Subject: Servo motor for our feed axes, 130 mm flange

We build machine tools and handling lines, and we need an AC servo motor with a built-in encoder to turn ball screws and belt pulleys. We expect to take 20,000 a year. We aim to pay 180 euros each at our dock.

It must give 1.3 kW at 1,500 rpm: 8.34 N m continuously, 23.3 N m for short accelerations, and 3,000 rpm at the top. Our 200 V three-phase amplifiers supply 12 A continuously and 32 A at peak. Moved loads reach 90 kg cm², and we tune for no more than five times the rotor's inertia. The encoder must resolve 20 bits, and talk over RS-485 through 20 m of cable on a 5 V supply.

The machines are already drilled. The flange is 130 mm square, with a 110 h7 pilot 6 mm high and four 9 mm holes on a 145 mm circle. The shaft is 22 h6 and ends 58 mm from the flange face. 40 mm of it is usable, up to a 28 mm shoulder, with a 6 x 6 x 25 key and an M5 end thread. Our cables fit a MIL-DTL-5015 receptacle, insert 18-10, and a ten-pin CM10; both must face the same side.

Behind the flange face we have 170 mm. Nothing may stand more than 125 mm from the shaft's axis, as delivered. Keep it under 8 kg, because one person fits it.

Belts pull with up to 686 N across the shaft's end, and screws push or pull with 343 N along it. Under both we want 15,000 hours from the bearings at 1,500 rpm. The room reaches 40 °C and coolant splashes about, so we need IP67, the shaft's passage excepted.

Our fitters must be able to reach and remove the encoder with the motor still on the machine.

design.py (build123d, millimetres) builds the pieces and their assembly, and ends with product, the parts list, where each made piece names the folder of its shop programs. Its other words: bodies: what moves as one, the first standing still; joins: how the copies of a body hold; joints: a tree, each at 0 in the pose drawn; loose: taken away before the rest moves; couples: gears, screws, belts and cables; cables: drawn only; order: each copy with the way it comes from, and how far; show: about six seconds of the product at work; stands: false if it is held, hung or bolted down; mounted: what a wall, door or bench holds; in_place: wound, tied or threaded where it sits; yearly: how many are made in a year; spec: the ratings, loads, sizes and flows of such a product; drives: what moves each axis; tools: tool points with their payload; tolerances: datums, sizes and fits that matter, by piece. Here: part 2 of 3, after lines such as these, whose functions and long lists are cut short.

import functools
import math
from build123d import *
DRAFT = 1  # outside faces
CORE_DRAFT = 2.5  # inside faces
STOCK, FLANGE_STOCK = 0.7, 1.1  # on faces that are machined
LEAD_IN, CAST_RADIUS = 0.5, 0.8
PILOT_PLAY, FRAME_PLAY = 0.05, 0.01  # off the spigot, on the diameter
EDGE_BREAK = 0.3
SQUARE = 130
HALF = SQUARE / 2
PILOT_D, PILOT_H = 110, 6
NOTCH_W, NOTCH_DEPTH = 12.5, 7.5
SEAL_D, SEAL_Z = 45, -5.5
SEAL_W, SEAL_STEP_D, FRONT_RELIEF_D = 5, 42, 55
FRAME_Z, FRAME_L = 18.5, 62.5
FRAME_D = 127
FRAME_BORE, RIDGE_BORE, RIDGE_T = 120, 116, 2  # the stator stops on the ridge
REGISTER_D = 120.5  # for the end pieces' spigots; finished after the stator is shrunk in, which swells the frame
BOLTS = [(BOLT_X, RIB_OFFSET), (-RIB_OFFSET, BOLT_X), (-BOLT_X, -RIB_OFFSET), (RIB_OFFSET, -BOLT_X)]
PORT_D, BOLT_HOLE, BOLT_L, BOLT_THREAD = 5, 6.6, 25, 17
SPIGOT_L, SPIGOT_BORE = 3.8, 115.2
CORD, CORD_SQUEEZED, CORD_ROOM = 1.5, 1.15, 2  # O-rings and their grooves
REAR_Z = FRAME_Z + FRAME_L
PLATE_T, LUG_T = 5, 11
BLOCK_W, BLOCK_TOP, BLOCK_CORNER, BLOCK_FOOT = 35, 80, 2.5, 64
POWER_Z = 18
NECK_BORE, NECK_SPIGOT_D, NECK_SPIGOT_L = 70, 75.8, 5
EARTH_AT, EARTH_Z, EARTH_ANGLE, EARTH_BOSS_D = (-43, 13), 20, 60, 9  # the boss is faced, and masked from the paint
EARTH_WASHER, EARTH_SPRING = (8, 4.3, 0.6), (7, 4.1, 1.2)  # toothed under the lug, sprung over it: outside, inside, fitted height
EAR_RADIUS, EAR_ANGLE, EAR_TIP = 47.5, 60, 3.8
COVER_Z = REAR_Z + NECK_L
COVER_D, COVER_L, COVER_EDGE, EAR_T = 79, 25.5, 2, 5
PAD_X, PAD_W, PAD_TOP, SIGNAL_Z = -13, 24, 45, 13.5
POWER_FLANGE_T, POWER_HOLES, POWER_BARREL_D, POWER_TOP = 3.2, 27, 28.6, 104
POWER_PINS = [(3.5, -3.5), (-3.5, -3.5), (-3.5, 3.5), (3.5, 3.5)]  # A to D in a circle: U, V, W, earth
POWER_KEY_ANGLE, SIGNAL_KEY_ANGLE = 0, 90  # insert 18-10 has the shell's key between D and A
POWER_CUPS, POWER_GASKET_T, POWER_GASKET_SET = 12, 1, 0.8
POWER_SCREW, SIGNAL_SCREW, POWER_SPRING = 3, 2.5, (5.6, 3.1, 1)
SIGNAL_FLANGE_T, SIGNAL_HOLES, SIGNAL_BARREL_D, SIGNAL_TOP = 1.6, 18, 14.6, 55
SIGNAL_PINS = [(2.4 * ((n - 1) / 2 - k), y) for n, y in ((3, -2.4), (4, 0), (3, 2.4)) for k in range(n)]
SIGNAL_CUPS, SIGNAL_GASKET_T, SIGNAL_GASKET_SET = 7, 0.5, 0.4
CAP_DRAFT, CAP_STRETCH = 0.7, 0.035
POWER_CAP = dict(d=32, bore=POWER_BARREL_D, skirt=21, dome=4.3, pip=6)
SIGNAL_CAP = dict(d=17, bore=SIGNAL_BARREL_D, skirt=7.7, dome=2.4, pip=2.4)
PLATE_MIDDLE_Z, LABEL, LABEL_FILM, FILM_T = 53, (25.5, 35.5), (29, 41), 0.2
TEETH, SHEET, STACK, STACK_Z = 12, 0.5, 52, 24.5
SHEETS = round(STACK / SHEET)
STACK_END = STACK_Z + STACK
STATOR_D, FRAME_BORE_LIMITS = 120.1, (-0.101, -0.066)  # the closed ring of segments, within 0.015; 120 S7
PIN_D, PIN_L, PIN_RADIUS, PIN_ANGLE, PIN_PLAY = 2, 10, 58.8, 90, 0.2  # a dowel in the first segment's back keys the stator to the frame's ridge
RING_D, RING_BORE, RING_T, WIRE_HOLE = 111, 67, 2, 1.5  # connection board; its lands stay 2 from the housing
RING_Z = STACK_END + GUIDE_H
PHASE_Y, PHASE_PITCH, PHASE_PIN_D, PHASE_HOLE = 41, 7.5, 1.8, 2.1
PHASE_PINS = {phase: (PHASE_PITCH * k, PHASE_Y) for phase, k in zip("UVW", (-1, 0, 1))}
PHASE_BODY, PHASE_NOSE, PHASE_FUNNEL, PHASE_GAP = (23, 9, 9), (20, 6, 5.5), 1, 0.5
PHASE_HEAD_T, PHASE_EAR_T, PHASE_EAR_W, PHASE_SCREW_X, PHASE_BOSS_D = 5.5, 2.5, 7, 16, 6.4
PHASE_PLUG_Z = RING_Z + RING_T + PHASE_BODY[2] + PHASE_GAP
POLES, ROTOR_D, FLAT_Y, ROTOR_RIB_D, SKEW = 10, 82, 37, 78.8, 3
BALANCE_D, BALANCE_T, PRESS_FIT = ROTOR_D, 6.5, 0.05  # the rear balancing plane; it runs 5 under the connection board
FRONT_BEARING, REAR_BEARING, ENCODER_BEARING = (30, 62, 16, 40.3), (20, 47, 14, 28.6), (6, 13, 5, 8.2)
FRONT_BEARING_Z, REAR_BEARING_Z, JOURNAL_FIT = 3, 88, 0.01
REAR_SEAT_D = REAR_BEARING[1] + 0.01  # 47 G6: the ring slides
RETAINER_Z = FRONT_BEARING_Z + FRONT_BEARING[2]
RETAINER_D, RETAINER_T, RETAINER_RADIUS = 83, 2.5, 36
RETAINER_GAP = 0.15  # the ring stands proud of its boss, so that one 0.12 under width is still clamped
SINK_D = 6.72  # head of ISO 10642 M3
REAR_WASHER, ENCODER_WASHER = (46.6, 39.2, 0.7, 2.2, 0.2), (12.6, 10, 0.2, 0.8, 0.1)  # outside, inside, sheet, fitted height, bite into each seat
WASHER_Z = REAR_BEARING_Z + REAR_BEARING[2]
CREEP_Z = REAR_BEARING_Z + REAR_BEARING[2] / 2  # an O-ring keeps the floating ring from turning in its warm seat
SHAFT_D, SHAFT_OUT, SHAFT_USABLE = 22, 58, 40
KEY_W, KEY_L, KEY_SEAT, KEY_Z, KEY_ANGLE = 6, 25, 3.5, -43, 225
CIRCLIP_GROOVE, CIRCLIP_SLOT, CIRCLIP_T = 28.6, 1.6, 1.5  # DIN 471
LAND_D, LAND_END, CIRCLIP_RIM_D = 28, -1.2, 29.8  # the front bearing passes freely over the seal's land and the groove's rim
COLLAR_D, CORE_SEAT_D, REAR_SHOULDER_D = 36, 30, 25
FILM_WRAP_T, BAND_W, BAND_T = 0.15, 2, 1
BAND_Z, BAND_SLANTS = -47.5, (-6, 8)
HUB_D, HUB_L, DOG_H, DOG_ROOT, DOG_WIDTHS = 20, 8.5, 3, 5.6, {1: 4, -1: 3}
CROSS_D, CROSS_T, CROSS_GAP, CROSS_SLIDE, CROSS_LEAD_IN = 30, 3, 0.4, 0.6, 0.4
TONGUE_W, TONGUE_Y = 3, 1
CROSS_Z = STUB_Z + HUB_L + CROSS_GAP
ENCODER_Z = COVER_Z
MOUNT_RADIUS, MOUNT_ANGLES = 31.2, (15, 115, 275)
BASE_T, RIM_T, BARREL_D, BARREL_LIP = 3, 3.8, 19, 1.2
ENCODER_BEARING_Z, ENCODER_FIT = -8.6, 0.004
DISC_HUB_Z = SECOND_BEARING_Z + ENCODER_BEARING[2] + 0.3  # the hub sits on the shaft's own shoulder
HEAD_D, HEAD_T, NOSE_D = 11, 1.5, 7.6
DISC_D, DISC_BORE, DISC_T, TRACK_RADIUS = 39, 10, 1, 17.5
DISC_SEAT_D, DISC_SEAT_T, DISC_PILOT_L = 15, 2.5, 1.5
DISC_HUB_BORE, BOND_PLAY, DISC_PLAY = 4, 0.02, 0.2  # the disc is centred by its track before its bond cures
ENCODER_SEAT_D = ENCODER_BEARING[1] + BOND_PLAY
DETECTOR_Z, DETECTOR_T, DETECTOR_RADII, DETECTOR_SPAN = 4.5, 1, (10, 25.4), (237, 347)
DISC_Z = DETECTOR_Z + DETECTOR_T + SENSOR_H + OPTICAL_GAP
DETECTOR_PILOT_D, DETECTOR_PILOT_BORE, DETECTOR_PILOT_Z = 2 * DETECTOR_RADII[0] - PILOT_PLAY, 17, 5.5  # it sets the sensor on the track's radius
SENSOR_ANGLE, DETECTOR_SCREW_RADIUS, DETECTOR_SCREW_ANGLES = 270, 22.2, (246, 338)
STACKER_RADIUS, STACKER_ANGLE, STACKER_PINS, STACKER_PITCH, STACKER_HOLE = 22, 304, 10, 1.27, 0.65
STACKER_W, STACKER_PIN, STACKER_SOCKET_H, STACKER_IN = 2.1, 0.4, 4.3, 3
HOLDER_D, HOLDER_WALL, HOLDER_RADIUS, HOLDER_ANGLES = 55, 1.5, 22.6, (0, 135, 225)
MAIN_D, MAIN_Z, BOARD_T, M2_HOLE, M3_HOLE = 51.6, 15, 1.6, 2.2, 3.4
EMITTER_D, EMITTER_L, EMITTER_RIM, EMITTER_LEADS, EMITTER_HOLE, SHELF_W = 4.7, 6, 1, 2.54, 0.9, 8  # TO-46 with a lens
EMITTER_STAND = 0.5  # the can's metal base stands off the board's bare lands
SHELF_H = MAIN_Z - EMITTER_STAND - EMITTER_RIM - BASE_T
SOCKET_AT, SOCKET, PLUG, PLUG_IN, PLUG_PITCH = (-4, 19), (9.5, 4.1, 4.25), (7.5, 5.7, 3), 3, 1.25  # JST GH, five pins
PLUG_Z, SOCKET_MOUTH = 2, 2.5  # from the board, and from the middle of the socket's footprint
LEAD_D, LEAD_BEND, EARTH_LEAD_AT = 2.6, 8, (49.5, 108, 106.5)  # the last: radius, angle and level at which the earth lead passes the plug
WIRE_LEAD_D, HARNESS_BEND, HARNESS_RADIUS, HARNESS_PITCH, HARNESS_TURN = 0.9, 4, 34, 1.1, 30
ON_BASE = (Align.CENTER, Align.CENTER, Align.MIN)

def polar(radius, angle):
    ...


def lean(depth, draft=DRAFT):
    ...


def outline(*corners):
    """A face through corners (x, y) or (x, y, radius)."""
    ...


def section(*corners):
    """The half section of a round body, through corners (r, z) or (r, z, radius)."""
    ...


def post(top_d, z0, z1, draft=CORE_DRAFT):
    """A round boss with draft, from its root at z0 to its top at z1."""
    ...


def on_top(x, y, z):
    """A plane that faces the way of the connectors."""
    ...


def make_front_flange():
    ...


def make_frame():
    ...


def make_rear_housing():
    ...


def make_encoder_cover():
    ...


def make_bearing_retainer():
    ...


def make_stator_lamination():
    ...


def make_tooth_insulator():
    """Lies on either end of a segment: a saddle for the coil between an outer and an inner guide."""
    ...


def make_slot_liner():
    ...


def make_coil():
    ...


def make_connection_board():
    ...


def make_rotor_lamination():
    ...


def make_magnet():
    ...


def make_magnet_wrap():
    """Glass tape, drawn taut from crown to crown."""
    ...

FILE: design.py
@functools.cache
def encoder_casting():
    rim, recess, barrel, bore = NECK_BORE / 2 + STOCK, HOLDER_D / 2, BARREL_D / 2, ENCODER_BEARING[1] / 2
    low, pilot, well = ENCODER_BEARING_Z - BARREL_LIP, (DETECTOR_PILOT_D + STOCK) / 2, DETECTOR_PILOT_BORE / 2
    with BuildPart() as casting:
        revolve(section((bore - 1.2, low), (barrel, low, 0.6), (barrel + lean(-low, CORE_DRAFT), 0.3, 1), (recess - 1, 0.3), (recess - 0.5, -STOCK), (rim, -STOCK), (rim - 0.15, RIM_T),
                        (recess + 0.05, RIM_T), (recess, BASE_T), (pilot + 0.15, BASE_T, 0.5), (pilot, DETECTOR_PILOT_Z), (well + 0.15, DETECTOR_PILOT_Z), (well, BASE_T, 0.5),
                        (bore - 0.3, BASE_T), (bore - 0.8, ENCODER_BEARING_Z + STOCK), (bore - 1.25, ENCODER_BEARING_Z + STOCK)), Axis.Z)
        with Locations(*[polar(DETECTOR_SCREW_RADIUS, a) for a in DETECTOR_SCREW_ANGLES]):
            add(post(4.6, BASE_T, DETECTOR_Z + STOCK))
    return casting.part


def make_encoder_housing():
    """The detector's pilot and bosses are turned in one holding with the bearings' seat, which sets the disc's height."""
    rim, bore, low, pilot = (NECK_BORE - PILOT_PLAY) / 2, ENCODER_SEAT_D / 2, ENCODER_BEARING_Z - BARREL_LIP, DETECTOR_PILOT_D / 2
    with BuildPart() as housing:
        add(encoder_casting())
        revolve(section((pilot - EDGE_BREAK, DETECTOR_PILOT_Z), (pilot, DETECTOR_PILOT_Z - EDGE_BREAK), (pilot, DETECTOR_Z), (rim, DETECTOR_Z), (rim, DETECTOR_PILOT_Z)), Axis.Z, mode=Mode.SUBTRACT)
        revolve(section((HOLDER_D / 2 - 2, 0), (rim, 0), (rim, RIM_T - 0.3), (rim - 0.3, RIM_T), (rim + 2, RIM_T), (rim + 2, -2), (HOLDER_D / 2 - 2, -2)), Axis.Z, mode=Mode.SUBTRACT)
        revolve(section((0, low), (bore - 0.8, low), (bore - 0.8, ENCODER_BEARING_Z), (bore, ENCODER_BEARING_Z), (bore, BASE_T - 0.3), (bore + 0.3, BASE_T), (0, BASE_T)), Axis.Z, mode=Mode.SUBTRACT)
        with Locations(*[polar(MOUNT_RADIUS, a) for a in MOUNT_ANGLES]):
            Hole(M3_HOLE / 2)
        with Locations(*[polar(HOLDER_RADIUS, a) for a in HOLDER_ANGLES], *[polar(DETECTOR_SCREW_RADIUS, a) for a in DETECTOR_SCREW_ANGLES]):
            Hole(1)  # tapped M2
    return housing.part


def encoder_shaft_steps():
    """The encoder shaft's outline from its tongue on: (r, z), with z = 0 at the mounts."""
    start = CROSS_Z + CROSS_GAP - ENCODER_Z
    head_end, journal, end = start + CROSS_T + HEAD_T, (ENCODER_BEARING[0] + ENCODER_FIT) / 2, DISC_Z + DISC_PILOT_L
    pin, step = (DISC_HUB_BORE - BOND_PLAY) / 2, DISC_HUB_Z
    return [(HEAD_D / 2 - 0.3, start), (HEAD_D / 2, start + 0.3), (HEAD_D / 2, head_end), (NOSE_D / 2, head_end), (NOSE_D / 2, ENCODER_BEARING_Z), (journal, ENCODER_BEARING_Z),
            (journal, step - 0.3), (journal - 0.2, step), (pin, step), (pin, end - LEAD_IN), (pin - 0.3, end)]


def make_encoder_shaft():
    steps, w, c = encoder_shaft_steps(), TONGUE_W / 2, LEAD_IN
    with BuildPart() as shaft:
        revolve(section((0, steps[0][1]), *steps, (0, steps[-1][1])), Axis.Z)
        for side in (-1, 1):
            cheek = outline(*[(TONGUE_Y + side * y, steps[0][1] + z) for y, z in ((w - c, 0), (w, c), (w, CROSS_T), (HEAD_D, CROSS_T), (HEAD_D, 0))])
            extrude(Plane.YZ * cheek, amount=HEAD_D, both=True, mode=Mode.SUBTRACT)
    return shaft.part


def disc_hub_steps():
    """The disc hub's outline from its nose on the shaft's shoulder: (r, z)."""
    seat, pilot = DISC_Z - DISC_HUB_Z, (DISC_BORE - DISC_PLAY) / 2
    return [(NOSE_D / 2, 0), (NOSE_D / 2, seat - DISC_SEAT_T), (DISC_SEAT_D / 2, seat - DISC_SEAT_T), (DISC_SEAT_D / 2, seat), (pilot, seat), (pilot, seat + DISC_PILOT_L - 0.3), (pilot - 0.3, seat + DISC_PILOT_L)]


def make_disc_hub():
    steps, bore = disc_hub_steps(), DISC_HUB_BORE / 2
    with BuildPart() as hub:
        revolve(section((bore, 0), *steps, (bore, steps[-1][1])), Axis.Z)
    return hub.part


def make_emitter_holder():
    """A ring that keeps dust from the disc, carries the main board and holds the emitter over the track."""
    board, wall = MAIN_Z - BASE_T, HOLDER_WALL
    top, shelf = board + BOARD_T, SHELF_H
    slim = lean(shelf)
    r = HOLDER_D / 2 + slim - 0.1
    with BuildPart() as holder:
        revolve(section((r - wall + slim, 0), (r - slim, 0), (r, shelf), (r - 0.05, top), (r - wall + 0.05, top), (r - wall, shelf)), Axis.Z)
        for angle in HOLDER_ANGLES:
            with BuildSketch(Plane.XY.offset(shelf)) as boss:
                with Locations(Rot(0, 0, angle) * Pos(HOLDER_RADIUS, 0)):
                    Circle(2.5)
                    Rectangle(r - HOLDER_RADIUS - wall / 2, wall, align=(Align.MIN, Align.CENTER))
            extrude(amount=-shelf, taper=DRAFT)
            extrude(boss.sketch, amount=board - shelf)
        with BuildSketch(Plane.XY.offset(shelf)):
            with Locations(Rot(0, 0, SENSOR_ANGLE) * Pos(TRACK_RADIUS, 0)):
                Circle(SHELF_W / 2)
                Rectangle(r - TRACK_RADIUS - wall / 2, SHELF_W, align=(Align.MIN, Align.CENTER))
                Circle(EMITTER_D / 2 + 0.05, mode=Mode.SUBTRACT)
        extrude(amount=-wall)
        with Locations(*[polar(HOLDER_RADIUS, a) for a in HOLDER_ANGLES]):
            add(post(M2_HOLE, 0, board, DRAFT), mode=Mode.SUBTRACT)
    return holder.part


def stacker_pins():
    along = [(k - (STACKER_PINS - 1) / 2) * STACKER_PITCH for k in range(STACKER_PINS)]
    return [tuple(Vector(STACKER_RADIUS, v).rotate(Axis.Z, STACKER_ANGLE))[:2] for v in along]


def emitter_leads():
    return [tuple(Vector(TRACK_RADIUS, v).rotate(Axis.Z, SENSOR_ANGLE))[:2] for v in (-EMITTER_LEADS / 2, EMITTER_LEADS / 2)]


def detector_outline():
    first, last = DETECTOR_SPAN
    with BuildSketch() as sector:
        add(outline((0, 0), *[polar(2 * DETECTOR_RADII[1], a) for a in (first, (first + last) / 2, last)]))
        Circle(DETECTOR_RADII[1], mode=Mode.INTERSECT)
        Circle(DETECTOR_RADII[0], mode=Mode.SUBTRACT)
    return sector.sketch


def make_detector_board():
    with BuildPart() as board:
        extrude(detector_outline(), amount=DETECTOR_T)
        with Locations(*[polar(DETECTOR_SCREW_RADIUS, a) for a in DETECTOR_SCREW_ANGLES]):
            Hole(M2_HOLE / 2)
        with Locations(*stacker_pins()):
            Hole(STACKER_HOLE / 2)
    return board.part


def make_main_board():
    with BuildPart() as board:
        Cylinder(MAIN_D / 2, BOARD_T, align=ON_BASE)
        with Locations(*[polar(HOLDER_RADIUS, a) for a in HOLDER_ANGLES]):
            Hole(M2_HOLE / 2)
        with Locations(*stacker_pins()):
            Hole(STACKER_HOLE / 2)
        with Locations(*emitter_leads()):
            Hole(EMITTER_HOLE / 2)
    return board.part


# Caps and labels


def cap_sections(d, bore, skirt, dome, pip):
    """Outside and inside of a cap; z = 0 is its mouth. It tightens on the barrel as it goes home."""
    r, wall, grip = d / 2, (d - bore) / 2, bore / 2 * (1 - CAP_STRETCH)
    shoulder, crown = skirt + wall + 0.1 * dome, skirt + dome
    outside = [(0, 0), (r + lean(skirt, CAP_DRAFT), 0), (r, shoulder, 0.3 * r), (pip / 2, crown, 0.4 * pip), (pip / 4, crown + pip / 8, 0.4 * pip), (0, crown + pip / 8)]
    inside = [(0, 0), (grip + lean(skirt, CAP_DRAFT), 0), (grip, shoulder - wall, 0.3 * r - wall), (pip / 2, crown - wall), (0, crown - wall + pip / 8)]
    return section(*outside), section(*inside)


def cap(sizes):
    outside, inside = cap_sections(**sizes)
    with BuildPart() as moulding:
        revolve(outside, Axis.Z)
        revolve(inside, Axis.Z, mode=Mode.SUBTRACT)
    return moulding.part


def make_power_cap():
    return cap(POWER_CAP)


def make_encoder_cap():
    return cap(SIGNAL_CAP)


def label(width, length, radius):
    arc = math.degrees(width / (radius + FILM_T / 2))
    with BuildPart() as film:
        revolve(Rot(0, 0, 90 - arc / 2) * section((radius, -length / 2), (radius + FILM_T, -length / 2), (radius + FILM_T, length / 2), (radius, length / 2)), Axis.Z, arc)
    return film.part


def make_nameplate():
    return label(*LABEL, FRAME_D / 2)


def make_nameplate_film():
    return label(*LABEL_FILM, FRAME_D / 2 + FILM_T)


# Bought parts


def make_cap_screw(d, length):
    head, key = {3: (5.5, 2.5), 6: (10, 5)}[d]
    with BuildPart() as screw:
        revolve(section((0, -length), (0.4 * d, -length), (d / 2, 0.1 * d - length), (d / 2, 0), (head / 2, 0), (head / 2, 0.9 * d), (0.45 * head, d), (0, d)), Axis.Z)
        with BuildSketch(Plane.XY.offset(d)):
            RegularPolygon(key / 2, 6, major_radius=False)
        extrude(amount=-0.55 * d, mode=Mode.SUBTRACT)
    return screw.part


def make_pan_screw(d, length):
    head, high = {2: (4, 1.6), 2.5: (5, 2.1), 3: (5.6, 2.4), 4: (8, 3.1)}[d]
    with BuildPart() as screw:
        revolve(section((0, -length), (0.39 * d, -length), (d / 2, 0.12 * d - length), (d / 2, 0), (head / 2, 0), (head / 2, high, 0.55 * high), (0, high)), Axis.Z)
        with BuildSketch(Plane.XY.offset(high)):
            Rectangle(0.55 * head, 0.12 * head)
            Rectangle(0.12 * head, 0.55 * head)
        extrude(amount=-0.6 * high, mode=Mode.SUBTRACT)
    return screw.part


def make_countersunk_screw(length):
    with BuildPart() as screw:
        revolve(section((0, -length), (1.2, -length), (1.5, 0.3 - length), (1.5, 1.5 - SINK_D / 2), (SINK_D / 2, 0), (0, 0)), Axis.Z)
        with BuildSketch():
            RegularPolygon(1, 6, major_radius=False)
        extrude(amount=-1.3, mode=Mode.SUBTRACT)
    return screw.part


def make_set_screw(length):
    with BuildPart() as screw:
        revolve(section((0, -length), (1.15, -length), (1.5, 0.36 - length), (1.5, 0), (0, 0)), Axis.Z)
        with BuildSketch():
            RegularPolygon(0.75, 6, major_radius=False)
        extrude(amount=-1.5, mode=Mode.SUBTRACT)
    return screw.part


def tube(outside, inside, length):
    with BuildPart() as ring:
        Cylinder(outside / 2, length, align=ON_BASE)
        Hole(inside / 2)
    return ring.part


def make_inner_ring(bore, outside, width, race):
    return tube(race, bore, width)


def make_outer_ring(bore, outside, width, race):
    return tube(outside, race + 0.6, width)


def make_o_ring(bore):
    with BuildPart() as ring:
        Torus((bore + CORD) / 2, CORD / 2)
    return ring.part


def make_wave_washer(outside, inside, sheet, high, bite):
    wave, turns = (high - sheet) / 2 + bite, [math.radians(10 * k) for k in range(36)]
    rims = [Edge.make_spline([(d / 2 * math.cos(a), d / 2 * math.sin(a), wave - bite + wave * math.cos(3 * a)) for a in turns], periodic=True) for d in (inside, outside)]
    with BuildPart() as washer:
        extrude(Face.make_surface_from_curves(*rims), amount=sheet, dir=(0, 0, 1))
    return washer.part


def make_spring_washer(outside, inside, high):
    with BuildPart() as washer:
        add(tube(outside, inside, high))
        with Locations(Location((outside / 2, 0, high / 2), (30, 0, 0))):
            Box(outside / 2, 0.22, 4 * high, mode=Mode.SUBTRACT)
    return washer.part


def make_toothed_washer(outside, inside, high):
    """Drawn pressed flat."""
    with BuildPart() as washer:
        add(tube(outside, inside, high))
        with PolarLocations(outside / 2, 11):
            Box(outside / 4, outside / 12, 2 * high, mode=Mode.SUBTRACT)
    return washer.part


def make_stator_pin():
    r, c = PIN_D / 2, 0.35
    with BuildPart() as pin:
        revolve(section((0, 0), (r - lean(c, 15), 0), (r, c), (r, PIN_L), (0, PIN_L)), Axis.Z)
    return pin.part


def make_shaft_seal():
    r, room, w = LAND_D / 2, (SEAL_D - LAND_D) / 2, SEAL_W
    case = [(0.93, 0), (1, 0.1), (1, 0.9), (0.93, 1), (0.76, 1), (0.72, 0.95), (0.72, 0.28)]
    lips = [(0.3, 0.28), (0.25, 0.42), (0.3, 0.56), (0.41, 0.66), (0.3, 0.76), (0.36, 0.8), (0.36, 0.88), (0.3, 0.95), (0.23, 0.95), (0, 0.72), (0.205, 0.28), (0.21, 0.18), (0, 0.1), (0, 0.04), (0.22, 0)]
    with BuildPart() as seal:
        revolve(section(*[(r + a * room, b * w) for a, b in case], *[(r + a * w, b * w) for a, b in lips]), Axis.Z)
    return seal.part


def make_circlip():
    inner, back, lug, lug_w, gap = CIRCLIP_GROOVE / 2, 3.5, 5, 4.4, 4.6
    across = (gap + lug_w) / 2
    with BuildPart() as ring:
        with BuildSketch():
            with Locations((0, 0.2 * back)):
                Circle(inner + 0.8 * back)
            with Locations((-across, -0.6 * inner), (across, -0.6 * inner)):
                Rectangle(lug_w, inner + lug, align=(Align.CENTER, Align.MAX))
            Circle(inner + lug, mode=Mode.INTERSECT)
            Circle(inner, mode=Mode.SUBTRACT)
            Rectangle(gap, inner + 2 * lug, align=(Align.CENTER, Align.MAX), mode=Mode.SUBTRACT)
            with Locations(*[(x, -math.sqrt((inner + lug - 2) ** 2 - across**2)) for x in (-across, across)]):
                Circle(1, mode=Mode.SUBTRACT)
        extrude(amount=CIRCLIP_T)
    return ring.part


def make_key():
    with BuildPart() as key:
        with BuildSketch():
            SlotOverall(KEY_L, KEY_W)
        extrude(amount=KEY_W)
        chamfer(key.edges().group_by(Axis.Z)[0] + key.edges().group_by(Axis.Z)[-1], 0.3)
    return key.part


LUG_PALM, LUG_BARREL, LUG_REACH = 1.6, 4.2, 14  # ring terminal 2.5 mm2, M4


def make_earth_lug():
    with BuildPart() as lug:
        with BuildSketch():
            Circle(4)
            Rectangle(4, 8, align=(Align.MIN, Align.CENTER))
            Circle(4.3 / 2, mode=Mode.SUBTRACT)
        extrude(amount=LUG_PALM)
        with BuildSketch(Plane.YZ.offset(4)), Locations((0, LUG_PALM / 2)):
            RectangleRounded(8, LUG_PALM, 0.3)
        with BuildSketch(Plane.YZ.offset(LUG_REACH / 2)), Locations((0, LUG_BARREL / 2)):
            RectangleRounded(LUG_BARREL, LUG_BARREL, LUG_BARREL / 2 - 0.02)
        loft()
        with BuildSketch(Plane.YZ.offset(LUG_REACH / 2)), Locations((0, LUG_BARREL / 2)):
            Circle(LUG_BARREL / 2)
            Circle(1.3, mode=Mode.SUBTRACT)
        extrude(amount=LUG_REACH / 2)
    return lug.part


def receptacle(square, holes, screw, flange, barrel, high, tail, cups, pins, pin_d, key_angle):
    """A flanged shell with its insert, key and pins; z = 0 is the back of the flange."""
    well = 0.6 * high
    with BuildPart() as shell:
        with BuildSketch():
            RectangleRounded(square, square, (square - holes) / 2 - 1)
            with GridLocations(holes, holes, 2, 2):
                Circle(screw / 2 + 0.1, mode=Mode.SUBTRACT)
        extrude(amount=flange)
        revolve(section((0, 3 - cups), (tail / 2, 3 - cups), (tail / 2, 0), (barrel / 2, 0), (barrel / 2, high - 1.2), (barrel / 2 - 1, high), (0.42 * barrel, high), (0.42 * barrel, high - well), (0, high - well)), Axis.Z)
        with Locations((*polar(0.42 * barrel, key_angle), high - well)):
            Box(0.08 * barrel, 0.08 * barrel, well - 1, align=ON_BASE)
        with Locations(*[(x, y, -cups) for x, y in pins]):
            Cylinder(pin_d / 2, cups + high - 0.3 * well, align=ON_BASE)
            Cylinder(0.7 * pin_d, 3, align=ON_BASE)
    return shell.part


def make_power_receptacle():
    return receptacle(BLOCK_W, POWER_HOLES, POWER_SCREW, POWER_FLANGE_T, POWER_BARREL_D, POWER_TOP - BLOCK_TOP - POWER_GASKET_SET, 27, POWER_CUPS, POWER_PINS, 2.4, POWER_KEY_ANGLE)


def make_encoder_receptacle():
    return receptacle(PAD_W, SIGNAL_HOLES, SIGNAL_SCREW, SIGNAL_FLANGE_T, SIGNAL_BARREL_D, SIGNAL_TOP - PAD_TOP - SIGNAL_GASKET_SET, 13.6, SIGNAL_CUPS, SIGNAL_PINS, 1, SIGNAL_KEY_ANGLE)


def make_gasket(square, holes, screw, bore, thick):
    with BuildPart() as gasket:
        with BuildSketch():
            RectangleRounded(square, square, (square - holes) / 2 - 1)
            Circle(bore / 2, mode=Mode.SUBTRACT)
            with GridLocations(holes, holes, 2, 2):
                Circle(screw / 2 + 0.1, mode=Mode.SUBTRACT)
        extrude(amount=thick / 2, both=True)
    return gasket.part


def phase_nose(grown):
    """The phase plug's section: one cut corner lets it in one way only."""
    w, h, cut = PHASE_NOSE[0] / 2 + grown, PHASE_NOSE[1] / 2 + grown, 1.5
    return outline((-w, -h), (w, -h), (w, h - cut), (w - cut, h), (-w, h))


def make_phase_header():
    """Three pins in a shroud with a funnel; z = 0 is the top of the board."""
    high, deep = PHASE_BODY[2], PHASE_NOSE[2] + PHASE_GAP
    with BuildPart() as header:
        Box(*PHASE_BODY, align=ON_BASE)
        extrude(Pos(0, 0, high) * phase_nose(0.15), amount=-deep, mode=Mode.SUBTRACT)
        extrude(Pos(0, 0, high) * phase_nose(PHASE_FUNNEL), amount=-PHASE_FUNNEL, taper=45, mode=Mode.SUBTRACT)
        with Locations((0, 0, -RING_T - 0.5)), GridLocations(PHASE_PITCH, 0, 3, 1):
            Cylinder(PHASE_PIN_D / 2, RING_T + high - PHASE_FUNNEL, align=ON_BASE)
    return header.part


def make_phase_plug():
    """Its crimped contacts snap in from the side; z = 0 is the root of its nose."""
    with BuildPart() as plug:
        Box(*PHASE_BODY[:2], PHASE_HEAD_T, align=ON_BASE)
        with BuildSketch():
            SlotCenterToCenter(2 * PHASE_SCREW_X, PHASE_EAR_W)
            with GridLocations(2 * PHASE_SCREW_X, 0, 2, 1):
                Circle(M3_HOLE / 2, mode=Mode.SUBTRACT)
        extrude(amount=PHASE_EAR_T)
        extrude(phase_nose(0), amount=-PHASE_NOSE[2])
        with BuildSketch(), GridLocations(PHASE_PITCH, 0, 3, 1):
            Circle(PHASE_PIN_D / 2 - 0.01)
        extrude(amount=-PHASE_NOSE[2], mode=Mode.SUBTRACT)
        with BuildSketch(Plane.XZ.offset(-PHASE_BODY[1] / 2)), Locations((0, PHASE_HEAD_T / 2)), GridLocations(PHASE_PITCH, 0, 3, 1):
            Circle(LEAD_D / 2 + 0.3)
        extrude(amount=1, mode=Mode.SUBTRACT)
    return plug.part


def make_emitter():
    """A point source at the focus of the lens in its can; z = 0 is the back of its rim."""
    r, can, tail = EMITTER_D / 2, EMITTER_L - 1.2, EMITTER_STAND + BOARD_T + 1
    with BuildPart() as lamp:
        with BuildSketch(Plane.XZ):
            with BuildLine():
                Polyline((0, EMITTER_L), (0, 0), (r + 0.35, 0), (r + 0.35, EMITTER_RIM), (r, EMITTER_RIM), (r, can - EDGE_BREAK), (r - EDGE_BREAK, can))
                TangentArc((0, EMITTER_L), (r - EDGE_BREAK, can), tangent=(1, 0))
            make_face()
        revolve(axis=Axis.Z)
        with Locations((0, 0, -tail)), GridLocations(0, EMITTER_LEADS, 1, 2):
            Cylinder(0.25, tail, align=ON_BASE)
    return lamp.part


def make_board_stacker():
    """Ten pins in two bars; z = 0 is the top of the lower board."""
    mouth, bar = MAIN_Z - STACKER_SOCKET_H - DETECTOR_Z - DETECTOR_T, 1.5
    with BuildPart() as stacker:
        with Locations((0, 0, 0), (0, 0, mouth - LEAD_IN - bar)):
            Box(STACKER_W, STACKER_PINS * STACKER_PITCH, bar, align=ON_BASE)
        with Locations((0, 0, -DETECTOR_T - 0.5)), GridLocations(0, STACKER_PITCH, 1, STACKER_PINS):
            Box(STACKER_PIN, STACKER_PIN, mouth + STACKER_IN + DETECTOR_T + 0.5, align=ON_BASE)
    return stacker.part


def make_stacker_socket():
    """Ten contacts, each behind a funnel; z = 0 is the board."""
    grip, funnel = STACKER_PIN - 0.02, EDGE_BREAK
    with BuildPart() as socket:
        Box(STACKER_W, STACKER_PINS * STACKER_PITCH, STACKER_SOCKET_H, align=ON_BASE)
        for side, depth, taper in ((grip, STACKER_IN + 1, 0), (grip + 2 * funnel, funnel, 45)):
            with BuildSketch(Plane.XY.offset(STACKER_SOCKET_H)), GridLocations(0, STACKER_PITCH, 1, STACKER_PINS):
                Rectangle(side, side)
            extrude(amount=-depth, taper=taper, mode=Mode.SUBTRACT)
        with Locations((0, 0, -BOARD_T - 0.7)), GridLocations(0, STACKER_PITCH, 1, STACKER_PINS):
            Box(0.25, STACKER_PIN, BOARD_T + 0.7, align=ON_BASE)
    return socket.part


def keyed_nose(grown):
    """The harness plug's section across its pins: a rib on top lets it in one way only."""
    w, h = PLUG[0] / 2 + grown, PLUG[2] / 2 + grown
    return Plane.XZ * outline((-w, -h), (w, -h), (w, h), (1.5, h), (1.5, h + 0.4), (-1.5, h + 0.4), (-1.5, h), (-w, h))


def make_harness_socket():
    """The origin is the middle of its mouth, which faces +y."""
    with BuildPart() as socket:
        with Locations((0, 0, -PLUG_Z)):
            Box(*SOCKET, align=(Align.CENTER, Align.MAX, Align.MIN))
        extrude(keyed_nose(0), amount=PLUG_IN, dir=(0, -1, 0), mode=Mode.SUBTRACT)
    return socket.part


def make_harness_plug():
    with BuildPart() as plug:
        extrude(keyed_nose(0.01), amount=PLUG[1], dir=(0, 1, 0))
        with BuildSketch(Plane.XZ.offset(-PLUG[1])), GridLocations(PLUG_PITCH, 0, 5, 1):
            Rectangle(0.95, 1.6)
        extrude(amount=0.5, mode=Mode.SUBTRACT)
    return plug.part


def wrapped(grown):
    """The outline of film that is drawn taut over the shaft and its key."""
    r, top, side = SHAFT_D / 2 + grown, SHAFT_D / 2 - KEY_SEAT + KEY_W + grown, KEY_W / 2 + grown
    touch = math.degrees(math.atan2(side, top) + math.acos(r / math.hypot(top, side)))
    with BuildSketch() as taut:
        Circle(r)
        add(outline(polar(r, -touch), (top, -side), (top, side), polar(r, touch)))
    return taut.sketch


def make_shaft_wrap():
    """z = 0 is the shaft's tip."""
    with BuildPart() as film:
        extrude(Pos(0, 0, -FILM_WRAP_T) * wrapped(FILM_WRAP_T), amount=SHAFT_USABLE + FILM_WRAP_T - 0.5)
        extrude(wrapped(0), amount=SHAFT_USABLE, mode=Mode.SUBTRACT)
    return film.part


def make_wrap_band():
    """A rubber band in two slanting loops, which cross at the key."""
    with BuildPart() as band:
        extrude(wrapped(FILM_WRAP_T + BAND_T) - wrapped(FILM_WRAP_T), amount=SHAFT_D / 2, both=True)
        with Locations(*[Pos(SHAFT_D / 2, 0, 0) * Rot(0, slant, 0) for slant in BAND_SLANTS]):
            loops = Box(3 * SHAFT_D, 3 * SHAFT_D, BAND_W, mode=Mode.PRIVATE)
        add(loops.solids()[0] + loops.solids()[1], mode=Mode.INTERSECT)
    return band.part


# Places

MOTOR = Plane((0, 0, HALF), x_dir=(0, -1, 0), z_dir=(-1, 0, 0)).location
ROTOR = MOTOR * Rot(0, 0, KEY_ANGLE)
ENCODER = MOTOR * Pos(0, 0, ENCODER_Z)
POWER = MOTOR * on_top(0, BLOCK_TOP + POWER_GASKET_SET, REAR_Z + POWER_Z).location
SIGNAL = MOTOR * on_top(PAD_X, PAD_TOP + SIGNAL_GASKET_SET, COVER_Z + SIGNAL_Z).location
EARTH = MOTOR * Pos(*EARTH_AT, REAR_Z + EARTH_Z) * Rot(0, 0, EARTH_ANGLE) * Rot(180, 0, 0)
LUG = EARTH * Pos(0, 0, EARTH_WASHER[2])
PHASE_PLUG = MOTOR * Pos(0, PHASE_Y, PHASE_PLUG_Z)
HARNESS = ENCODER * Pos(SOCKET_AT[0], SOCKET_AT[1] + SOCKET_MOUTH, MAIN_Z + BOARD_T + PLUG_Z)
OVER = Rot(180, 0, 0)
TOOTH_PLACES = [MOTOR * Rot(0, 0, 360 / TEETH * k) * Pos(0, 0, STACK_Z + STACK / 2) for k in range(TEETH)]
ROW_PLACES = [ROTOR * Rot(0, 0, SKEW * (0.5 - row)) * Pos(0, 0, STACK_Z + row * STACK / 2) for row in (0, 1)]


def point(frame, x=0, y=0, z=0):
    return [round(v, 3) for v in (frame * Pos(x, y, z)).position]


def way(frame, x=0, y=0, z=0):
    return [round(v, 4) for v in ((frame * Pos(x, y, z)).position - frame.position).normalized()]


def copies(name, count, first=1):
    return [f"{name}-{k}" for k in range(first, first + count)]


def put(names, side, travel):
    return {"put": [names] if isinstance(names, str) else names, "from": side, "travel": travel}


FRONT, REAR, UP = way(MOTOR, z=-1), way(MOTOR, z=1), way(MOTOR, y=1)
STACKS = [copies("Stator lamination", SHEETS, 1 + SHEETS * tooth) for tooth in range(TEETH)]
CORE = copies("Rotor lamination", SHEETS)
MAGNETS = copies("Magnet", 2 * POLES)


def segment_steps(tooth):
    stack, place, (one, two) = STACKS[tooth], TOOTH_PLACES[tooth], (2 * tooth + 1, 2 * tooth + 2)
    return [{"put": stack[:1]}, *[put(sheet, REAR, 2) for sheet in stack[1:]],
            put(f"Tooth insulator-{one}", REAR, 8), put(f"Tooth insulator-{two}", FRONT, 8),
            put(f"Slot liner-{one}", way(place, x=1), 12), put(f"Slot liner-{two}", way(place, x=-1), 12),
            {"put": [f"Coil-{tooth + 1}"], "in_place": "wound"}]


def lead(d, finish, *through):
    return {"d": d, "finish": finish, "through": [["stator", point(frame, *at), way(frame, *heading)] for frame, at, heading in through]}


def round_axis(frame, radius, angle, z, sense):
    """A point of a lead that runs round the axis."""
    return frame * Rot(0, 0, angle), (radius, 0, z), (0, sense, 0)


def phase_lead(phase, pin, colour):
    """From the plug straight up the well to its solder cup."""
    return lead(LEAD_D, colour, (PHASE_PLUG, (PHASE_PINS[phase][0], PHASE_BODY[1] / 2, PHASE_HEAD_T / 2), (0, 1, 0)), (POWER, (*pin, -POWER_CUPS), (0, 0, 1)))


def earth_lead(pin, colour):
    """From the lug along the wall, behind the phase leads, and up the well to its solder cup."""
    (x, y), level = pin, EARTH_LEAD_AT[2] - REAR_Z - POWER_Z
    return lead(LEAD_D, colour, (LUG, (LUG_REACH, 0, LUG_BARREL / 2), (1, 0, 0)), round_axis(MOTOR, *EARTH_LEAD_AT, -1),
                (POWER, (x, level - 1, -POWER_CUPS - LEAD_BEND - 2), (0, -0.4, 1)), (POWER, (x, y, -POWER_CUPS), (0, 0, 1)))


def signal_lead(k, pin, colour):
    """From the plug along the cover's wall, back beside the emitter holder, and up to its solder cup."""
    radius, high, r, (x, y) = HARNESS_RADIUS - k * HARNESS_PITCH, MAIN_Z + BOARD_T + PLUG_Z, HARNESS_BEND, SIGNAL_PINS[pin - 1]
    back = math.degrees(math.acos((PAD_X - x + 2 * r) / radius))
    loop = [round_axis(ENCODER, radius, 84, high, -1), round_axis(ENCODER, radius, HARNESS_TURN, high, -1), (ENCODER * Rot(0, 0, HARNESS_TURN), (radius, -r, high - r), (0, 0, -1)),
            round_axis(ENCODER, radius, HARNESS_TURN, high - 2 * r, 1), round_axis(ENCODER, radius, back, SIGNAL_Z + y, 1)]
    return lead(WIRE_LEAD_D, colour, (HARNESS, (PLUG_PITCH * (k - 2), PLUG[1] - PLUG_IN, 0), (0, 1, 0)), *loop, (SIGNAL, (x, y, -SIGNAL_CUPS), (0, 0, 1)))


def made(folder, material, finish, **more):
    return {"folder": folder, "material": material, "finish": finish, **more}


def bought(name, finish, material=None, grams=None, **more):
    return {"bought": name, "finish": finish, **({"material": material, "grams": grams} if material else {}), **more}


BLACK = "#161616 paint"

product = {
    "name": "AC servo motor 1.3 kW with optical encoder",
    "yearly": 20000,
    "pieces": {
        "Front flange": made("front_flange", "aluminium A356", BLACK),
        "Frame": made("frame", "aluminium 6063-T6", BLACK),
        "Rear housing": made("rear_housing", "aluminium A380", BLACK),
        "Encoder cover": made("encoder_cover", "aluminium A380", "#242424 paint"),
        "Bearing retainer": made("bearing_retainer", "structural steel S355", "zinc steel"),
        "Stator lamination": made("stator_lamination", "electrical steel M400-50A", "steel"),
        "Tooth insulator": made("tooth_insulator", "PPS-GF40", "#e6dcc0 plastic"),  # bears the class F winding's heat, and is V0 by nature
        "Slot liner": made("slot_liner", "aramid paper", "#f2efe4 plastic"),  # it lies at the hottest wires
        "Coil": made("coil", "copper", "copper", flexible=True),
        "Connection board": made("connection_board", "FR4", "#1c6b34 plastic"),
        "Shaft": made("shaft", "steel C45", "bright steel"),
        "Rotor lamination": made("rotor_lamination", "electrical steel M400-50A", "steel"),

        "Balance disc": made("balance_disc", "sintered stainless steel", "stainless steel"),
        "Balance ring": made("balance_ring", "stainless steel 304", "stainless steel"),
        "Coupling hub": made("coupling_hub", "sintered steel", "steel"),
        "Coupling disc": made("coupling_disc", "PPSU", "#c9b48a plastic"),
        "Encoder housing": made("encoder_housing", "aluminium A380", "aluminium"),
        "Encoder shaft": made("encoder_shaft", "stainless steel 303", "stainless steel"),
        "Disc hub": made("disc_hub", "stainless steel 303", "stainless steel"),
        "Emitter holder": made("emitter_holder", "PBT-GF30", "black plastic"),
        "Detector board": made("detector_board", "FR4", "#1c6b34 plastic"),
        "Main board": made("main_board", "FR4", "#1c6b34 plastic"),
        "Power cap": made("power_cap", "TPE", "#151515 plastic"),
        "Encoder cap": made("encoder_cap", "TPE", "#151515 plastic"),
        "Nameplate": made("nameplate", "PET", "#dcdcdc plastic"),
        "Nameplate film": made("nameplate_film", "PET", "clear"),
        "Magnet": bought("sintered NdFeB N45UH loaf magnet 21 x 4 x 26, nickel plated", "nickel", "NdFeB", 13),
        "Magnet wrap": bought("resin-impregnated glass banding tape, 26 wide, class F", "#d9cf9f plastic", "glass fibre", 3.8),
        "Front bearing inner ring": bought("deep groove ball bearing 6206-2RS, 30 x 62 x 16", "bright steel", "bearing steel", 62),
        "Front bearing outer ring": bought("deep groove ball bearing 6206-2RS, 30 x 62 x 16", "bright steel", "bearing steel", 138),
        "Rear bearing inner ring": bought("BEARING 6204", "bright steel"),
        "Rear bearing outer ring": bought("BEARING 6204", "bright steel"),
        "Encoder bearing inner ring": bought("BEARING 686", "bright steel"),
        "Encoder bearing outer ring": bought("BEARING 686", "bright steel"),
        "Rear wave washer": bought("wave spring washer for a 47 mm bearing, 46.6 x 39.2 x 0.7, 3.35 free, 150 N at 2.2", "bright steel", "spring steel", 2.75, flexible=True),
        "Encoder wave washer": bought("wave spring washer for a 13 mm bearing, 12.6 x 10 x 0.2, 1.05 free, 15 N at 0.8", "bright steel", "spring steel", 0.07, flexible=True),
        "Encoder spacer": bought("ground bearing spacer ring 6 x 8 x 0.8, within 0.01", "stainless steel", "stainless steel", 0.14),
        "Shaft seal": bought("rotary shaft seal 28 x 45 x 5, type AS, nbr", "black rubber", "rubber", 10.5),
        "Stator pin": bought("hardened dowel pin 2 m6 x 10, steel, ISO 8734", "ground steel", "hardened steel, 60 HRC", 0.25),
        "Shaft circlip": bought("shaft circlip DIN 471 30 x 1.5, groove 28.6 x 1.6", "blackened spring steel", "spring steel", 3.3, flexible=True),
        "Shaft key": bought("parallel key DIN6885 A 6 x 6 x 25, steel C45", "bright steel", "steel C45", 6.7),
        "Frame O-ring": bought("ORING 120x1.5", "black rubber"),
        "Creep O-ring": bought("ORING 47x1.5", "black rubber"),
        "Cover O-ring": bought("ORING 73x1.5", "black rubber"),
        "Power receptacle": bought("sealed power receptacle CE05-2A18-10PD-D, shell 18, 4 pins, 500 V, 23 A", BLACK, "aluminium", 42),
        "Encoder receptacle": bought("encoder receptacle CM10-R10P, 10 pins, 3 A", BLACK, "aluminium", 9),
        "Power gasket": bought("flange gasket for receptacle shell 18, NBR, 1 mm", "black rubber", "rubber NBR", 0.6),
        "Encoder gasket": bought("flange gasket for CM10 receptacle, NBR, 0.5 mm", "black rubber", "rubber NBR", 0.2),
        "Earth lug": bought("bare ring terminal 2.5 mm2, M4", "tin", "copper, tinned", 1.2),
        "Earth toothed washer": bought("serrated lock washer M4, DIN 6798 A, 4.3 x 8", "zinc steel", "zinc steel", 0.12),
        "Earth spring washer": bought("spring lock washer M4, DIN 7980, square section, 4.1 x 7 x 1.2", "zinc steel", "zinc steel", 0.19),
        "Phase header": bought("blind-mate power connector, board header, 3 pins, 7.5 mm pitch, 600 V, 30 A, 150 C", "#e6dcc0 plastic", "PPS-GF40", 3),
        "Phase plug": bought("blind-mate power connector, plug with crimp contacts, floating 0.8 each way, 3 pins, 7.5 mm pitch, 600 V, 30 A, 150 C", "#e6dcc0 plastic", "PPS-GF40", 5),
        "Code disc": bought("glass code disc 39 x 10 x 1, 2048 lines with index and commutation tracks, chrome side to the sensor", "clear", "glass", 2.8),
        "Emitter": bought("collimated point-source infrared LED for encoders, TO-46 with lens, parallel within 1 degree, 850 nm, 50 mA, 125 C", "clear", "glass", 0.4),
        "Board stacker": bought("board stacker pin header 1x10, 1.27 mm pitch, 4.7 high, 125 C", "black plastic", "brass", 0.3),
        "Stacker socket": bought("pin socket 1x10, 1.27 mm pitch, 4.3 high, 125 C", "black plastic", "PPS-GF40", 0.15),
        "Harness socket": bought("socket JST SM05B-GHS-TB, 5 pins, 1 A", "#e6dcc0 plastic", "PA6", 0.2),
        "Harness plug": bought("plug JST GHR-05V-S with crimp contacts, 5 pins, 1 A", "#e6dcc0 plastic", "PA6", 0.1),
        "Frame bolt, thread lock": bought("ISO4762 M6x25", "zinc steel"),
        "Cover screw, thread lock": bought("ISO4762 M3x12", "zinc steel"),
        "Power screw": bought("ISO7045 M3x10", "zinc steel"),
        "Power screw washer": bought("spring lock washer M3, DIN 7980, square section, 3.1 x 5.6 x 1", "zinc steel", "zinc steel", 0.1),
        "Receptacle screw, thread lock": bought("ISO7045 M2.5x6", "zinc steel"),
        "Plug screw, thread lock": bought("ISO7045 M3x8", "zinc steel"),
        "Mount screw, thread lock": bought("ISO7045 M3x10", "zinc steel"),
        "Retainer screw, thread lock": bought("ISO10642 M3x8", "zinc steel"),
        "Earth screw": bought("ISO7045 M4x10", "zinc steel"),  # its washers lock it, and its thread stays bare
        "Hub set screw, thread lock": bought("ISO4026 M3x5", "blackened steel"),
        "Holder screw, thread lock": bought("ISO7045 M2x16", "zinc steel"),
        "Detector screw, thread lock": bought("ISO7045 M2x5", "zinc steel"),
        "Shaft wrap": bought("rust-inhibiting PE film, 0.15 mm", "clear", "LDPE", 0.5, flexible=True),
        "Wrap band": bought("rubber band 2 x 1", "#c8902e rubber", "rubber", 0.25),
    },
    "bodies": {
        "stator": ["Front flange-1"],
        "rotor": ["Shaft-1", *CORE, *MAGNETS, *copies("Magnet wrap", 2), "Balance ring-1", "Balance disc-1", "Front bearing inner ring-1", "Rear bearing inner ring-1", "Shaft circlip-1", "Shaft key-1",
                  "Coupling hub-1", "Hub set screw, thread lock-1", "Coupling disc-1"],  # the disc slides a few hundredths on the hub's dogs
        "encoder rotor": ["Encoder shaft-1", *copies("Encoder bearing inner ring", 2), "Encoder spacer-1", "Disc hub-1", "Code disc-1"],
        "power cap": ["Power cap-1"],
        "encoder cap": ["Encoder cap-1"],
        "wrap": ["Shaft wrap-1", "Wrap band-1"],
    },
    "joins": [
        *[[a, b, "glue"] for stack in (*STACKS, CORE) for a, b in zip(stack, stack[1:])],  # self-bonding varnish on the strip
        *[[stack[k], "Frame-1", "glue"] for stack in STACKS for k in (0, SHEETS // 2, -1)],
        ["Stator pin-1", STACKS[0][2], "glue"],
        *[[f"Tooth insulator-{2 * tooth + end + 1}", STACKS[tooth][end - 1], "glue"] for tooth in range(TEETH) for end in (0, 1)],  # impregnating varnish
        *[[f"Slot liner-{k + 1}", f"Tooth insulator-{k + 1}", "glue"] for k in range(2 * TEETH)],  # held by the coil and the varnish
        *[[coil, "Connection board-1", "solder"] for coil in copies("Coil", TEETH)],
        ["Phase header-1", "Connection board-1", "solder"], ["Phase plug-1", "Phase header-1", "press"],
        *[[f"Coil-{tooth + 1}", f"Tooth insulator-{2 * tooth + 1}", "glue"] for tooth in range(TEETH)],  # wound tight and varnished
        [CORE[0], "Shaft-1", "glue"],
        [CORE[0], "Balance ring-1", "glue"], [CORE[-1], "Balance disc-1", "glue"], ["Balance disc-1", "Shaft-1", "press"],
        *[[magnet, CORE[SHEETS // 4 + k // POLES * SHEETS // 2], "glue"] for k, magnet in enumerate(MAGNETS)],
        *[[f"Magnet wrap-{row + 1}", MAGNETS[POLES * row], "glue"] for row in (0, 1)],  # cured onto all ten magnets of its row
        ["Front bearing inner ring-1", "Shaft-1", "press"], ["Rear bearing inner ring-1", "Shaft-1", "press"], ["Shaft circlip-1", "Shaft-1", "snap"], ["Shaft key-1", "Shaft-1", "press"],
        ["Shaft seal-1", "Front flange-1", "press"],
        ["Creep O-ring-1", "Rear bearing outer ring-1", "press"],  # it only grips against turning; the ring still slides under the wave washer
        *[[ring, "Encoder shaft-1", "press"] for ring in copies("Encoder bearing inner ring", 2)],
        *[[ring, "Encoder housing-1", "glue"] for ring in copies("Encoder bearing outer ring", 2)],  # cured under the wave washer's preload
        ["Disc hub-1", "Encoder shaft-1", "glue"], ["Code disc-1", "Disc hub-1", "glue"],
        ["Board stacker-1", "Detector board-1", "solder"], ["Stacker socket-1", "Main board-1", "solder"], ["Board stacker-1", "Stacker socket-1", "press"], ["Emitter-1", "Main board-1", "solder"],
        ["Harness socket-1", "Main board-1", "solder"], ["Harness plug-1", "Harness socket-1", "press"],  # the plug also has a latch
        ["Nameplate-1", "Frame-1", "glue"], ["Nameplate film-1", "Nameplate-1", "glue"], ["Wrap band-1", "Shaft wrap-1", "tie"],
    ],
    "joints": [
        {"name": "shaft", "type": "hinge", "on": "stator", "moves": "rotor", "at": point(MOTOR), "axis": FRONT},
        {"name": "encoder", "type": "hinge", "on": "stator", "moves": "encoder rotor", "at": point(ENCODER), "axis": FRONT},
        {"name": "power cap", "type": "slide", "on": "stator", "moves": "power cap", "at": point(POWER), "axis": UP, "range": [0, 35], "loose": True},
        {"name": "encoder cap", "type": "slide", "on": "stator", "moves": "encoder cap", "at": point(SIGNAL), "axis": UP, "range": [0, 25], "loose": True},
        {"name": "wrap", "type": "slide", "on": "rotor", "moves": "wrap", "at": point(MOTOR), "axis": FRONT, "range": [0, 60], "loose": True},
    ],
    "couples": [{"follows": "encoder", "drive": "shaft", "ratio": 1, "between": ["Encoder shaft-1", "Coupling disc-1"]}],
    "drives": [{"joint": "shaft", "by": ["Coil-1", "Magnet-1"], "rated": 8.34, "peak": 23.3, "speed": 18000, "brake": False}],
    "tools": [{"on": "Shaft-1", "at": point(MOTOR, z=KEY_Z), "payload_kg": 70}],
    # Motor rail: 200 V AC, three phases from the amplifier, 10.7 A rated, 28 A peak. Pins A, B, C of the power receptacle, by the red,
    #   white and blue leads (2 mm2) to the phase plug, and through its header to U, V, W of the connection board, which joins four coils
    #   in series to each phase and the phases in a star.
    # Earth: pin D, by the green lead to the lug, which a toothed and a spring washer keep on the bare boss of the rear housing.
    # Encoder rail: 5 V DC from the amplifier, 150 mA. Pins 4 (+5 V), 9 (0 V), 1 and 2 (RS-485) and 10 (shield) of the encoder receptacle, by five wires
    #   to the plug in the main board's socket. The stacker takes 5 V to the detector, and brings back its signals and the emitter's current.
    # There is no brake, fan, fuse or stop button: the amplifier holds the overload protection and the safe-torque-off circuit, and its supply is fused.
    "cables": [
        *[phase_lead(*each) for each in zip(PHASE_PINS, POWER_PINS, ("red plastic", "white plastic", "blue plastic"))],
        earth_lead(POWER_PINS[3], "green plastic"),
        *[signal_lead(k, pin, colour) for k, (pin, colour) in enumerate(((10, "green plastic"), (2, "white plastic"), (9, "black plastic"), (1, "blue plastic"), (4, "red plastic")))],
    ],
    "order": [
        {"put": ["Front flange-1"]},
        put(["Front bearing inner ring-1", "Front bearing outer ring-1"], REAR, 25),
        put("Bearing retainer-1", REAR, 10),
        put(copies("Retainer screw, thread lock", 4), REAR, 15),
        {"group": "rotor", "steps": [
            {"put": ["Shaft-1"]},
            put("Balance ring-1", REAR, 95),
            *[put(sheet, REAR, 95) for sheet in CORE],
            put("Balance disc-1", REAR, 45),
            *[put(magnet, way(ROW_PLACES[k // POLES], *polar(1, 360 / POLES * k)), 10) for k, magnet in enumerate(MAGNETS)],
            *[{"put": [wrap], "in_place": "wound"} for wrap in copies("Magnet wrap", 2)],  # then magnetised, and balanced in ring and disc
            put(["Rear bearing inner ring-1", "Rear bearing outer ring-1"], REAR, 30),
            put("Coupling hub-1", REAR, 15),
            put("Hub set screw, thread lock-1", way(ROTOR, x=1), 10)]},
        put("@rotor", REAR, 90),  # a sleeve through the seal's bore backs the inner ring, so that the balls carry none of the pressing
        put("Shaft circlip-1", FRONT, 70),
        put("Shaft seal-1", FRONT, 70),
        put("Shaft key-1", way(ROTOR, x=1), 10),
        *[{"group": f"segment {tooth + 1}", "steps": segment_steps(tooth)} for tooth in range(TEETH)],
        {"group": "stator", "steps": [
            {"put": ["@segment 1"]},
            *[put(f"@segment {tooth + 1}", REAR, 80) for tooth in range(1, TEETH)],
            {"group": "connection board", "steps": [{"put": ["Connection board-1"]}, put("Phase header-1", REAR, 5)]},
            put("@connection board", REAR, 10),
            put("Stator pin-1", UP, 5),
            put("Frame-1", FRONT, 80)]},  # dry, at 160 C, which opens its bore by 0.39; then class F varnish is trickled in and baked, and the registers are finished
        put("Frame O-ring-1", REAR, 100),
        put("@stator", REAR, 110),
        put(copies("Frame bolt, thread lock", 4), FRONT, 40),
        {"group": "rear housing", "steps": [
            {"put": ["Rear housing-1"]},
            put("Power gasket-1", UP, 10),
            put("Power receptacle-1", UP, 20),  # its four leads are soldered on at the bench, and go down the well ahead of it
            put(copies("Power screw washer", 4), UP, 25),
            put(copies("Power screw", 4), UP, 35),
            put("Phase plug-1", FRONT, 30),
            put(copies("Plug screw, thread lock", 2), FRONT, 35),
            put("Earth toothed washer-1", FRONT, 30),
            put("Earth lug-1", FRONT, 30),
            put("Earth spring washer-1", FRONT, 30),
            put("Earth screw-1", FRONT, 35),
            put("Rear wave washer-1", FRONT, 35),
            put("Creep O-ring-1", FRONT, 25),
            put("Frame O-ring-2", FRONT, 10),
            put("Cover O-ring-1", REAR, 10)]},
        put("@rear housing", REAR, 45),  # the bearing guides it before the plug meets its header; turned another way, a rib strikes the header
        put(copies("Frame bolt, thread lock", 4, 5), REAR, 50),
        put("Coupling disc-1", REAR, 25),
        {"group": "encoder", "steps": [
            {"put": ["Encoder housing-1"]},
            put(["Encoder bearing inner ring-1", "Encoder bearing outer ring-1"], REAR, 18),
            put("Encoder shaft-1", FRONT, 25),
            put("Encoder spacer-1", REAR, 18),
            put("Encoder wave washer-1", REAR, 18),
            put(["Encoder bearing inner ring-2", "Encoder bearing outer ring-2"], REAR, 18),
            put("Disc hub-1", REAR, 12),
            {"group": "detector", "steps": [{"put": ["Detector board-1"]}, put("Board stacker-1", REAR, 5)]},
            put("@detector", REAR, 12),
            put(copies("Detector screw, thread lock", 2), REAR, 12),
            put("Code disc-1", REAR, 15),
            put("Emitter holder-1", REAR, 20),
            {"group": "main board", "steps": [{"put": ["Main board-1"]}, put("Harness socket-1", REAR, 5), put("Stacker socket-1", FRONT, 5), put("Emitter-1", FRONT, 5)]},  # a soldering jig sets the emitter's stand-off
            put("@main board", REAR, 10),
            put(copies("Holder screw, thread lock", 3), REAR, 20)]},
        put("@encoder", REAR, 25),
        put(copies("Mount screw, thread lock", 3), REAR, 25),
        put("Harness plug-1", UP, 6),
        {"group": "cover", "steps": [
            {"put": ["Encoder cover-1"]},
            put("Encoder gasket-1", UP, 10),
            put("Encoder receptacle-1", UP, 15),
            put(copies("Receptacle screw, thread lock", 4), UP, 20)]},
        put("@cover", REAR, 30),
        put(copies("Cover screw, thread lock", 4), REAR, 35),
        put("Nameplate-1", UP, 10),
        put("Nameplate film-1", UP, 10),
        put("Power cap-1", UP, 30),
        put("Encoder cap-1", UP, 15),
        put("Shaft wrap-1", FRONT, 45),  # wound on; it pulls off as a sleeve
        put("Wrap band-1", FRONT, 15),
    ],
    "show": [
        {"move": {"power cap": 35, "encoder cap": 25, "wrap": 60}, "seconds": 1},
        {"move": {"shaft": 90}, "seconds": 0.6},
        {"move": {"shaft": 180}, "seconds": 0.6},
        {"move": {"shaft": -90}, "seconds": 1},
        {"move": {"shaft": 1440}, "seconds": 3, "steady": True},
    ],
    "tolerances": {
        "Front flange": {"features": [{"at": [PILOT_D / 2, 0, -PILOT_H / 2], "size": "h7", "position": 0.04},
                                      {"at": [FRONT_BEARING[1] / 2, 0, RETAINER_Z - FRONT_BEARING[2] / 2], "size": "JS6", "position": 0.02},
                                      {"at": [(REGISTER_D - FRAME_PLAY) / 2, 0, FRAME_Z + SPIGOT_L / 2], "size": "js6", "position": 0.025},
                                      {"at": [FRONT_BEARING[1] / 2 + 2, 0, RETAINER_Z - RETAINER_GAP], "place": 0.02}]},
        "Frame": {"features": [{"at": [FRAME_BORE / 2, 0, FRAME_L / 2], "size": FRAME_BORE_LIMITS},
                               *[{"at": [REGISTER_D / 2, 0, z], "size": "H6", "position": 0.025} for z in (SPIGOT_L - 1, FRAME_L - SPIGOT_L + 1)]]},
        "Rear housing": {"features": [{"at": [REAR_SEAT_D / 2, 0, REAR_BEARING_Z - REAR_Z + 3], "size": "H6", "position": 0.02},
                                      {"at": [(REGISTER_D - FRAME_PLAY) / 2, 0, -SPIGOT_L / 2], "size": "js6", "position": 0.025}]},
        "Shaft": {"features": [{"at": [-SHAFT_D / 2, 0, KEY_Z], "size": "h6", "position": 0.02}, {"at": [-CORE_SEAT_D / 2, 0, STACK_END], "size": "h5"},
                               {"at": [-LAND_D / 2, 0, SEAL_Z], "size": "h8", "ra": 0.4},
                               *[{"at": [-(bore + JOURNAL_FIT) / 2, 0, z + width / 2], "size": [0.002 - JOURNAL_FIT, 0.011 - JOURNAL_FIT]}  # k5
                                 for (bore, _, width, _), z in ((FRONT_BEARING, FRONT_BEARING_Z), (REAR_BEARING, REAR_BEARING_Z))]]},
        "Balance disc": {"features": [{"at": [(CORE_SEAT_D - PRESS_FIT) / 2, 0, BALANCE_T / 2], "size": "H6"}]},
        "Coupling hub": {"features": [{"at": [flank * width / 2, side * (DOG_ROOT + 2), HUB_L + DOG_H / 2], "place": 0.025} for side, width in DOG_WIDTHS.items() for flank in (-1, 1)]},
        "Encoder housing": {"features": [{"at": [ENCODER_SEAT_D / 2, 0, 0], "size": "H6"}, {"at": [ENCODER_SEAT_D / 2 - 0.4, 0, ENCODER_BEARING_Z], "place": 0.02},
                                         {"at": [*polar(DETECTOR_SCREW_RADIUS + 1.6, DETECTOR_SCREW_ANGLES[0]), DETECTOR_Z], "place": 0.02}]},
        "Encoder shaft": {"features": [{"at": [DISC_HUB_BORE / 2 + 0.4, 0, DISC_HUB_Z], "place": 0.02},
                                       *[{"at": [0, TONGUE_Y + flank * TONGUE_W / 2, CROSS_Z + CROSS_T / 2 - ENCODER_Z], "place": 0.02} for flank in (-1, 1)]]},
        "Disc hub": {"features": [{"at": [DISC_SEAT_D / 2 - 1, 0, DISC_Z - DISC_HUB_Z], "place": 0.02}]},
    },
    "stands": False,
    "mounted": ["Front flange-1"],
    "spec": {
        "size": [SHAFT_OUT + COVER_Z + COVER_L, SQUARE, None],
        "grams": 7100,
        "volts": 200,
        "watts": 1300,
        "ip": 67,  # except at the shaft
        "rpm": 3000,
        "mates": [["Front flange-1", "PCD 145"]],
        "loads": [{"on": "Shaft-1", "newtons": 686, "way": [0, 0, -1], "at": point(MOTOR, z=-SHAFT_OUT)},
                  {"on": "Shaft-1", "newtons": 343, "way": REAR, "at": point(MOTOR, z=-SHAFT_OUT)},
                  {"joint": "shaft", "newton_metres": 23.3}],
    },
}

if __name__ == "__main__":
    stator_lamination, insulator, liner, coil = make_stator_lamination(), make_tooth_insulator(), make_slot_liner(), make_coil()
    rotor_lamination, magnet, magnet_wrap = make_rotor_lamination(), make_magnet(), make_magnet_wrap()
    small_inner, small_outer, frame_ring = make_inner_ring(*ENCODER_BEARING), make_outer_ring(*ENCODER_BEARING), make_o_ring(120)
    bolt, cover_screw, retainer_screw, lock_washer = make_cap_screw(6, BOLT_L), make_cap_screw(3, 12), make_countersunk_screw(8), make_spring_washer(*POWER_SPRING)
    long_m3, short_m3, signal_screw = make_pan_screw(3, 10), make_pan_screw(3, 8), make_pan_screw(SIGNAL_SCREW, 6)
    long_m2, short_m2 = make_pan_screw(2, 16), make_pan_screw(2, 5)
    ends = (Location(), Rot(0, 180, 0))
    power_screws = [POWER * place * Pos(0, 0, POWER_FLANGE_T) for place in GridLocations(POWER_HOLES, POWER_HOLES, 2, 2)]
    assembly = Compound(children=[
        MOTOR * make_front_flange(),  # Front flange-1
        MOTOR * Pos(0, 0, FRAME_Z) * make_frame(),  # Frame-1
        MOTOR * Pos(0, 0, REAR_Z) * make_rear_housing(),  # Rear housing-1
        MOTOR * Pos(0, 0, COVER_Z) * make_encoder_cover(),  # Encoder cover-1
        *[MOTOR * Pos(x, y, NOTCH_DEPTH) * OVER * bolt for x, y in BOLTS],  # Frame bolt, thread lock
        *[MOTOR * Pos(x, y, REAR_Z + LUG_T) * bolt for x, y in BOLTS],  # Frame bolt, thread lock
        *[MOTOR * Pos(*polar(EAR_RADIUS, EAR_ANGLE + 90 * k), COVER_Z + EAR_T) * cover_screw for k in range(4)],  # Cover screw, thread lock
        MOTOR * Pos(0, 0, FRAME_Z + CORD_SQUEEZED / 2) * frame_ring,  # Frame O-ring-1
        MOTOR * Pos(0, 0, REAR_Z - CORD_SQUEEZED / 2) * frame_ring,  # Frame O-ring-2
        MOTOR * Pos(0, 0, COVER_Z + NECK_SPIGOT_L / 2) * make_o_ring(73),  # Cover O-ring-1
        MOTOR * Pos(0, 0, SEAL_Z) * make_shaft_seal(),  # Shaft seal-1
        MOTOR * Pos(0, 0, FRONT_BEARING_Z) * make_inner_ring(*FRONT_BEARING),  # Front bearing inner ring-1
        MOTOR * Pos(0, 0, FRONT_BEARING_Z) * make_outer_ring(*FRONT_BEARING),  # Front bearing outer ring-1
        MOTOR * Pos(0, 0, RETAINER_Z) * make_bearing_retainer(),  # Bearing retainer-1
        *[MOTOR * Pos(*polar(RETAINER_RADIUS, 45 + 90 * k), RETAINER_Z + RETAINER_T) * retainer_screw for k in range(4)],  # Retainer screw, thread lock
        MOTOR * Pos(0, 0, REAR_BEARING_Z) * make_inner_ring(*REAR_BEARING),  # Rear bearing inner ring-1
        MOTOR * Pos(0, 0, REAR_BEARING_Z) * make_outer_ring(*REAR_BEARING),  # Rear bearing outer ring-1
        MOTOR * Pos(0, 0, CREEP_Z) * make_o_ring(REAR_BEARING[1]),  # Creep O-ring-1
        MOTOR * Pos(0, 0, WASHER_Z) * make_wave_washer(*REAR_WASHER),  # Rear wave washer-1
        *[place * Pos(0, 0, SHEET * k - STACK / 2) * stator_lamination for place in TOOTH_PLACES for k in range(SHEETS)],  # Stator lamination
        *[place * end * Pos(0, 0, STACK / 2) * insulator for place in TOOTH_PLACES for end in ends],  # Tooth insulator
        *[place * end * liner for place in TOOTH_PLACES for end in ends],  # Slot liner
        *[place * coil for place in TOOTH_PLACES],  # Coil
        MOTOR * Pos(0, 0, RING_Z) * make_connection_board(),  # Connection board-1
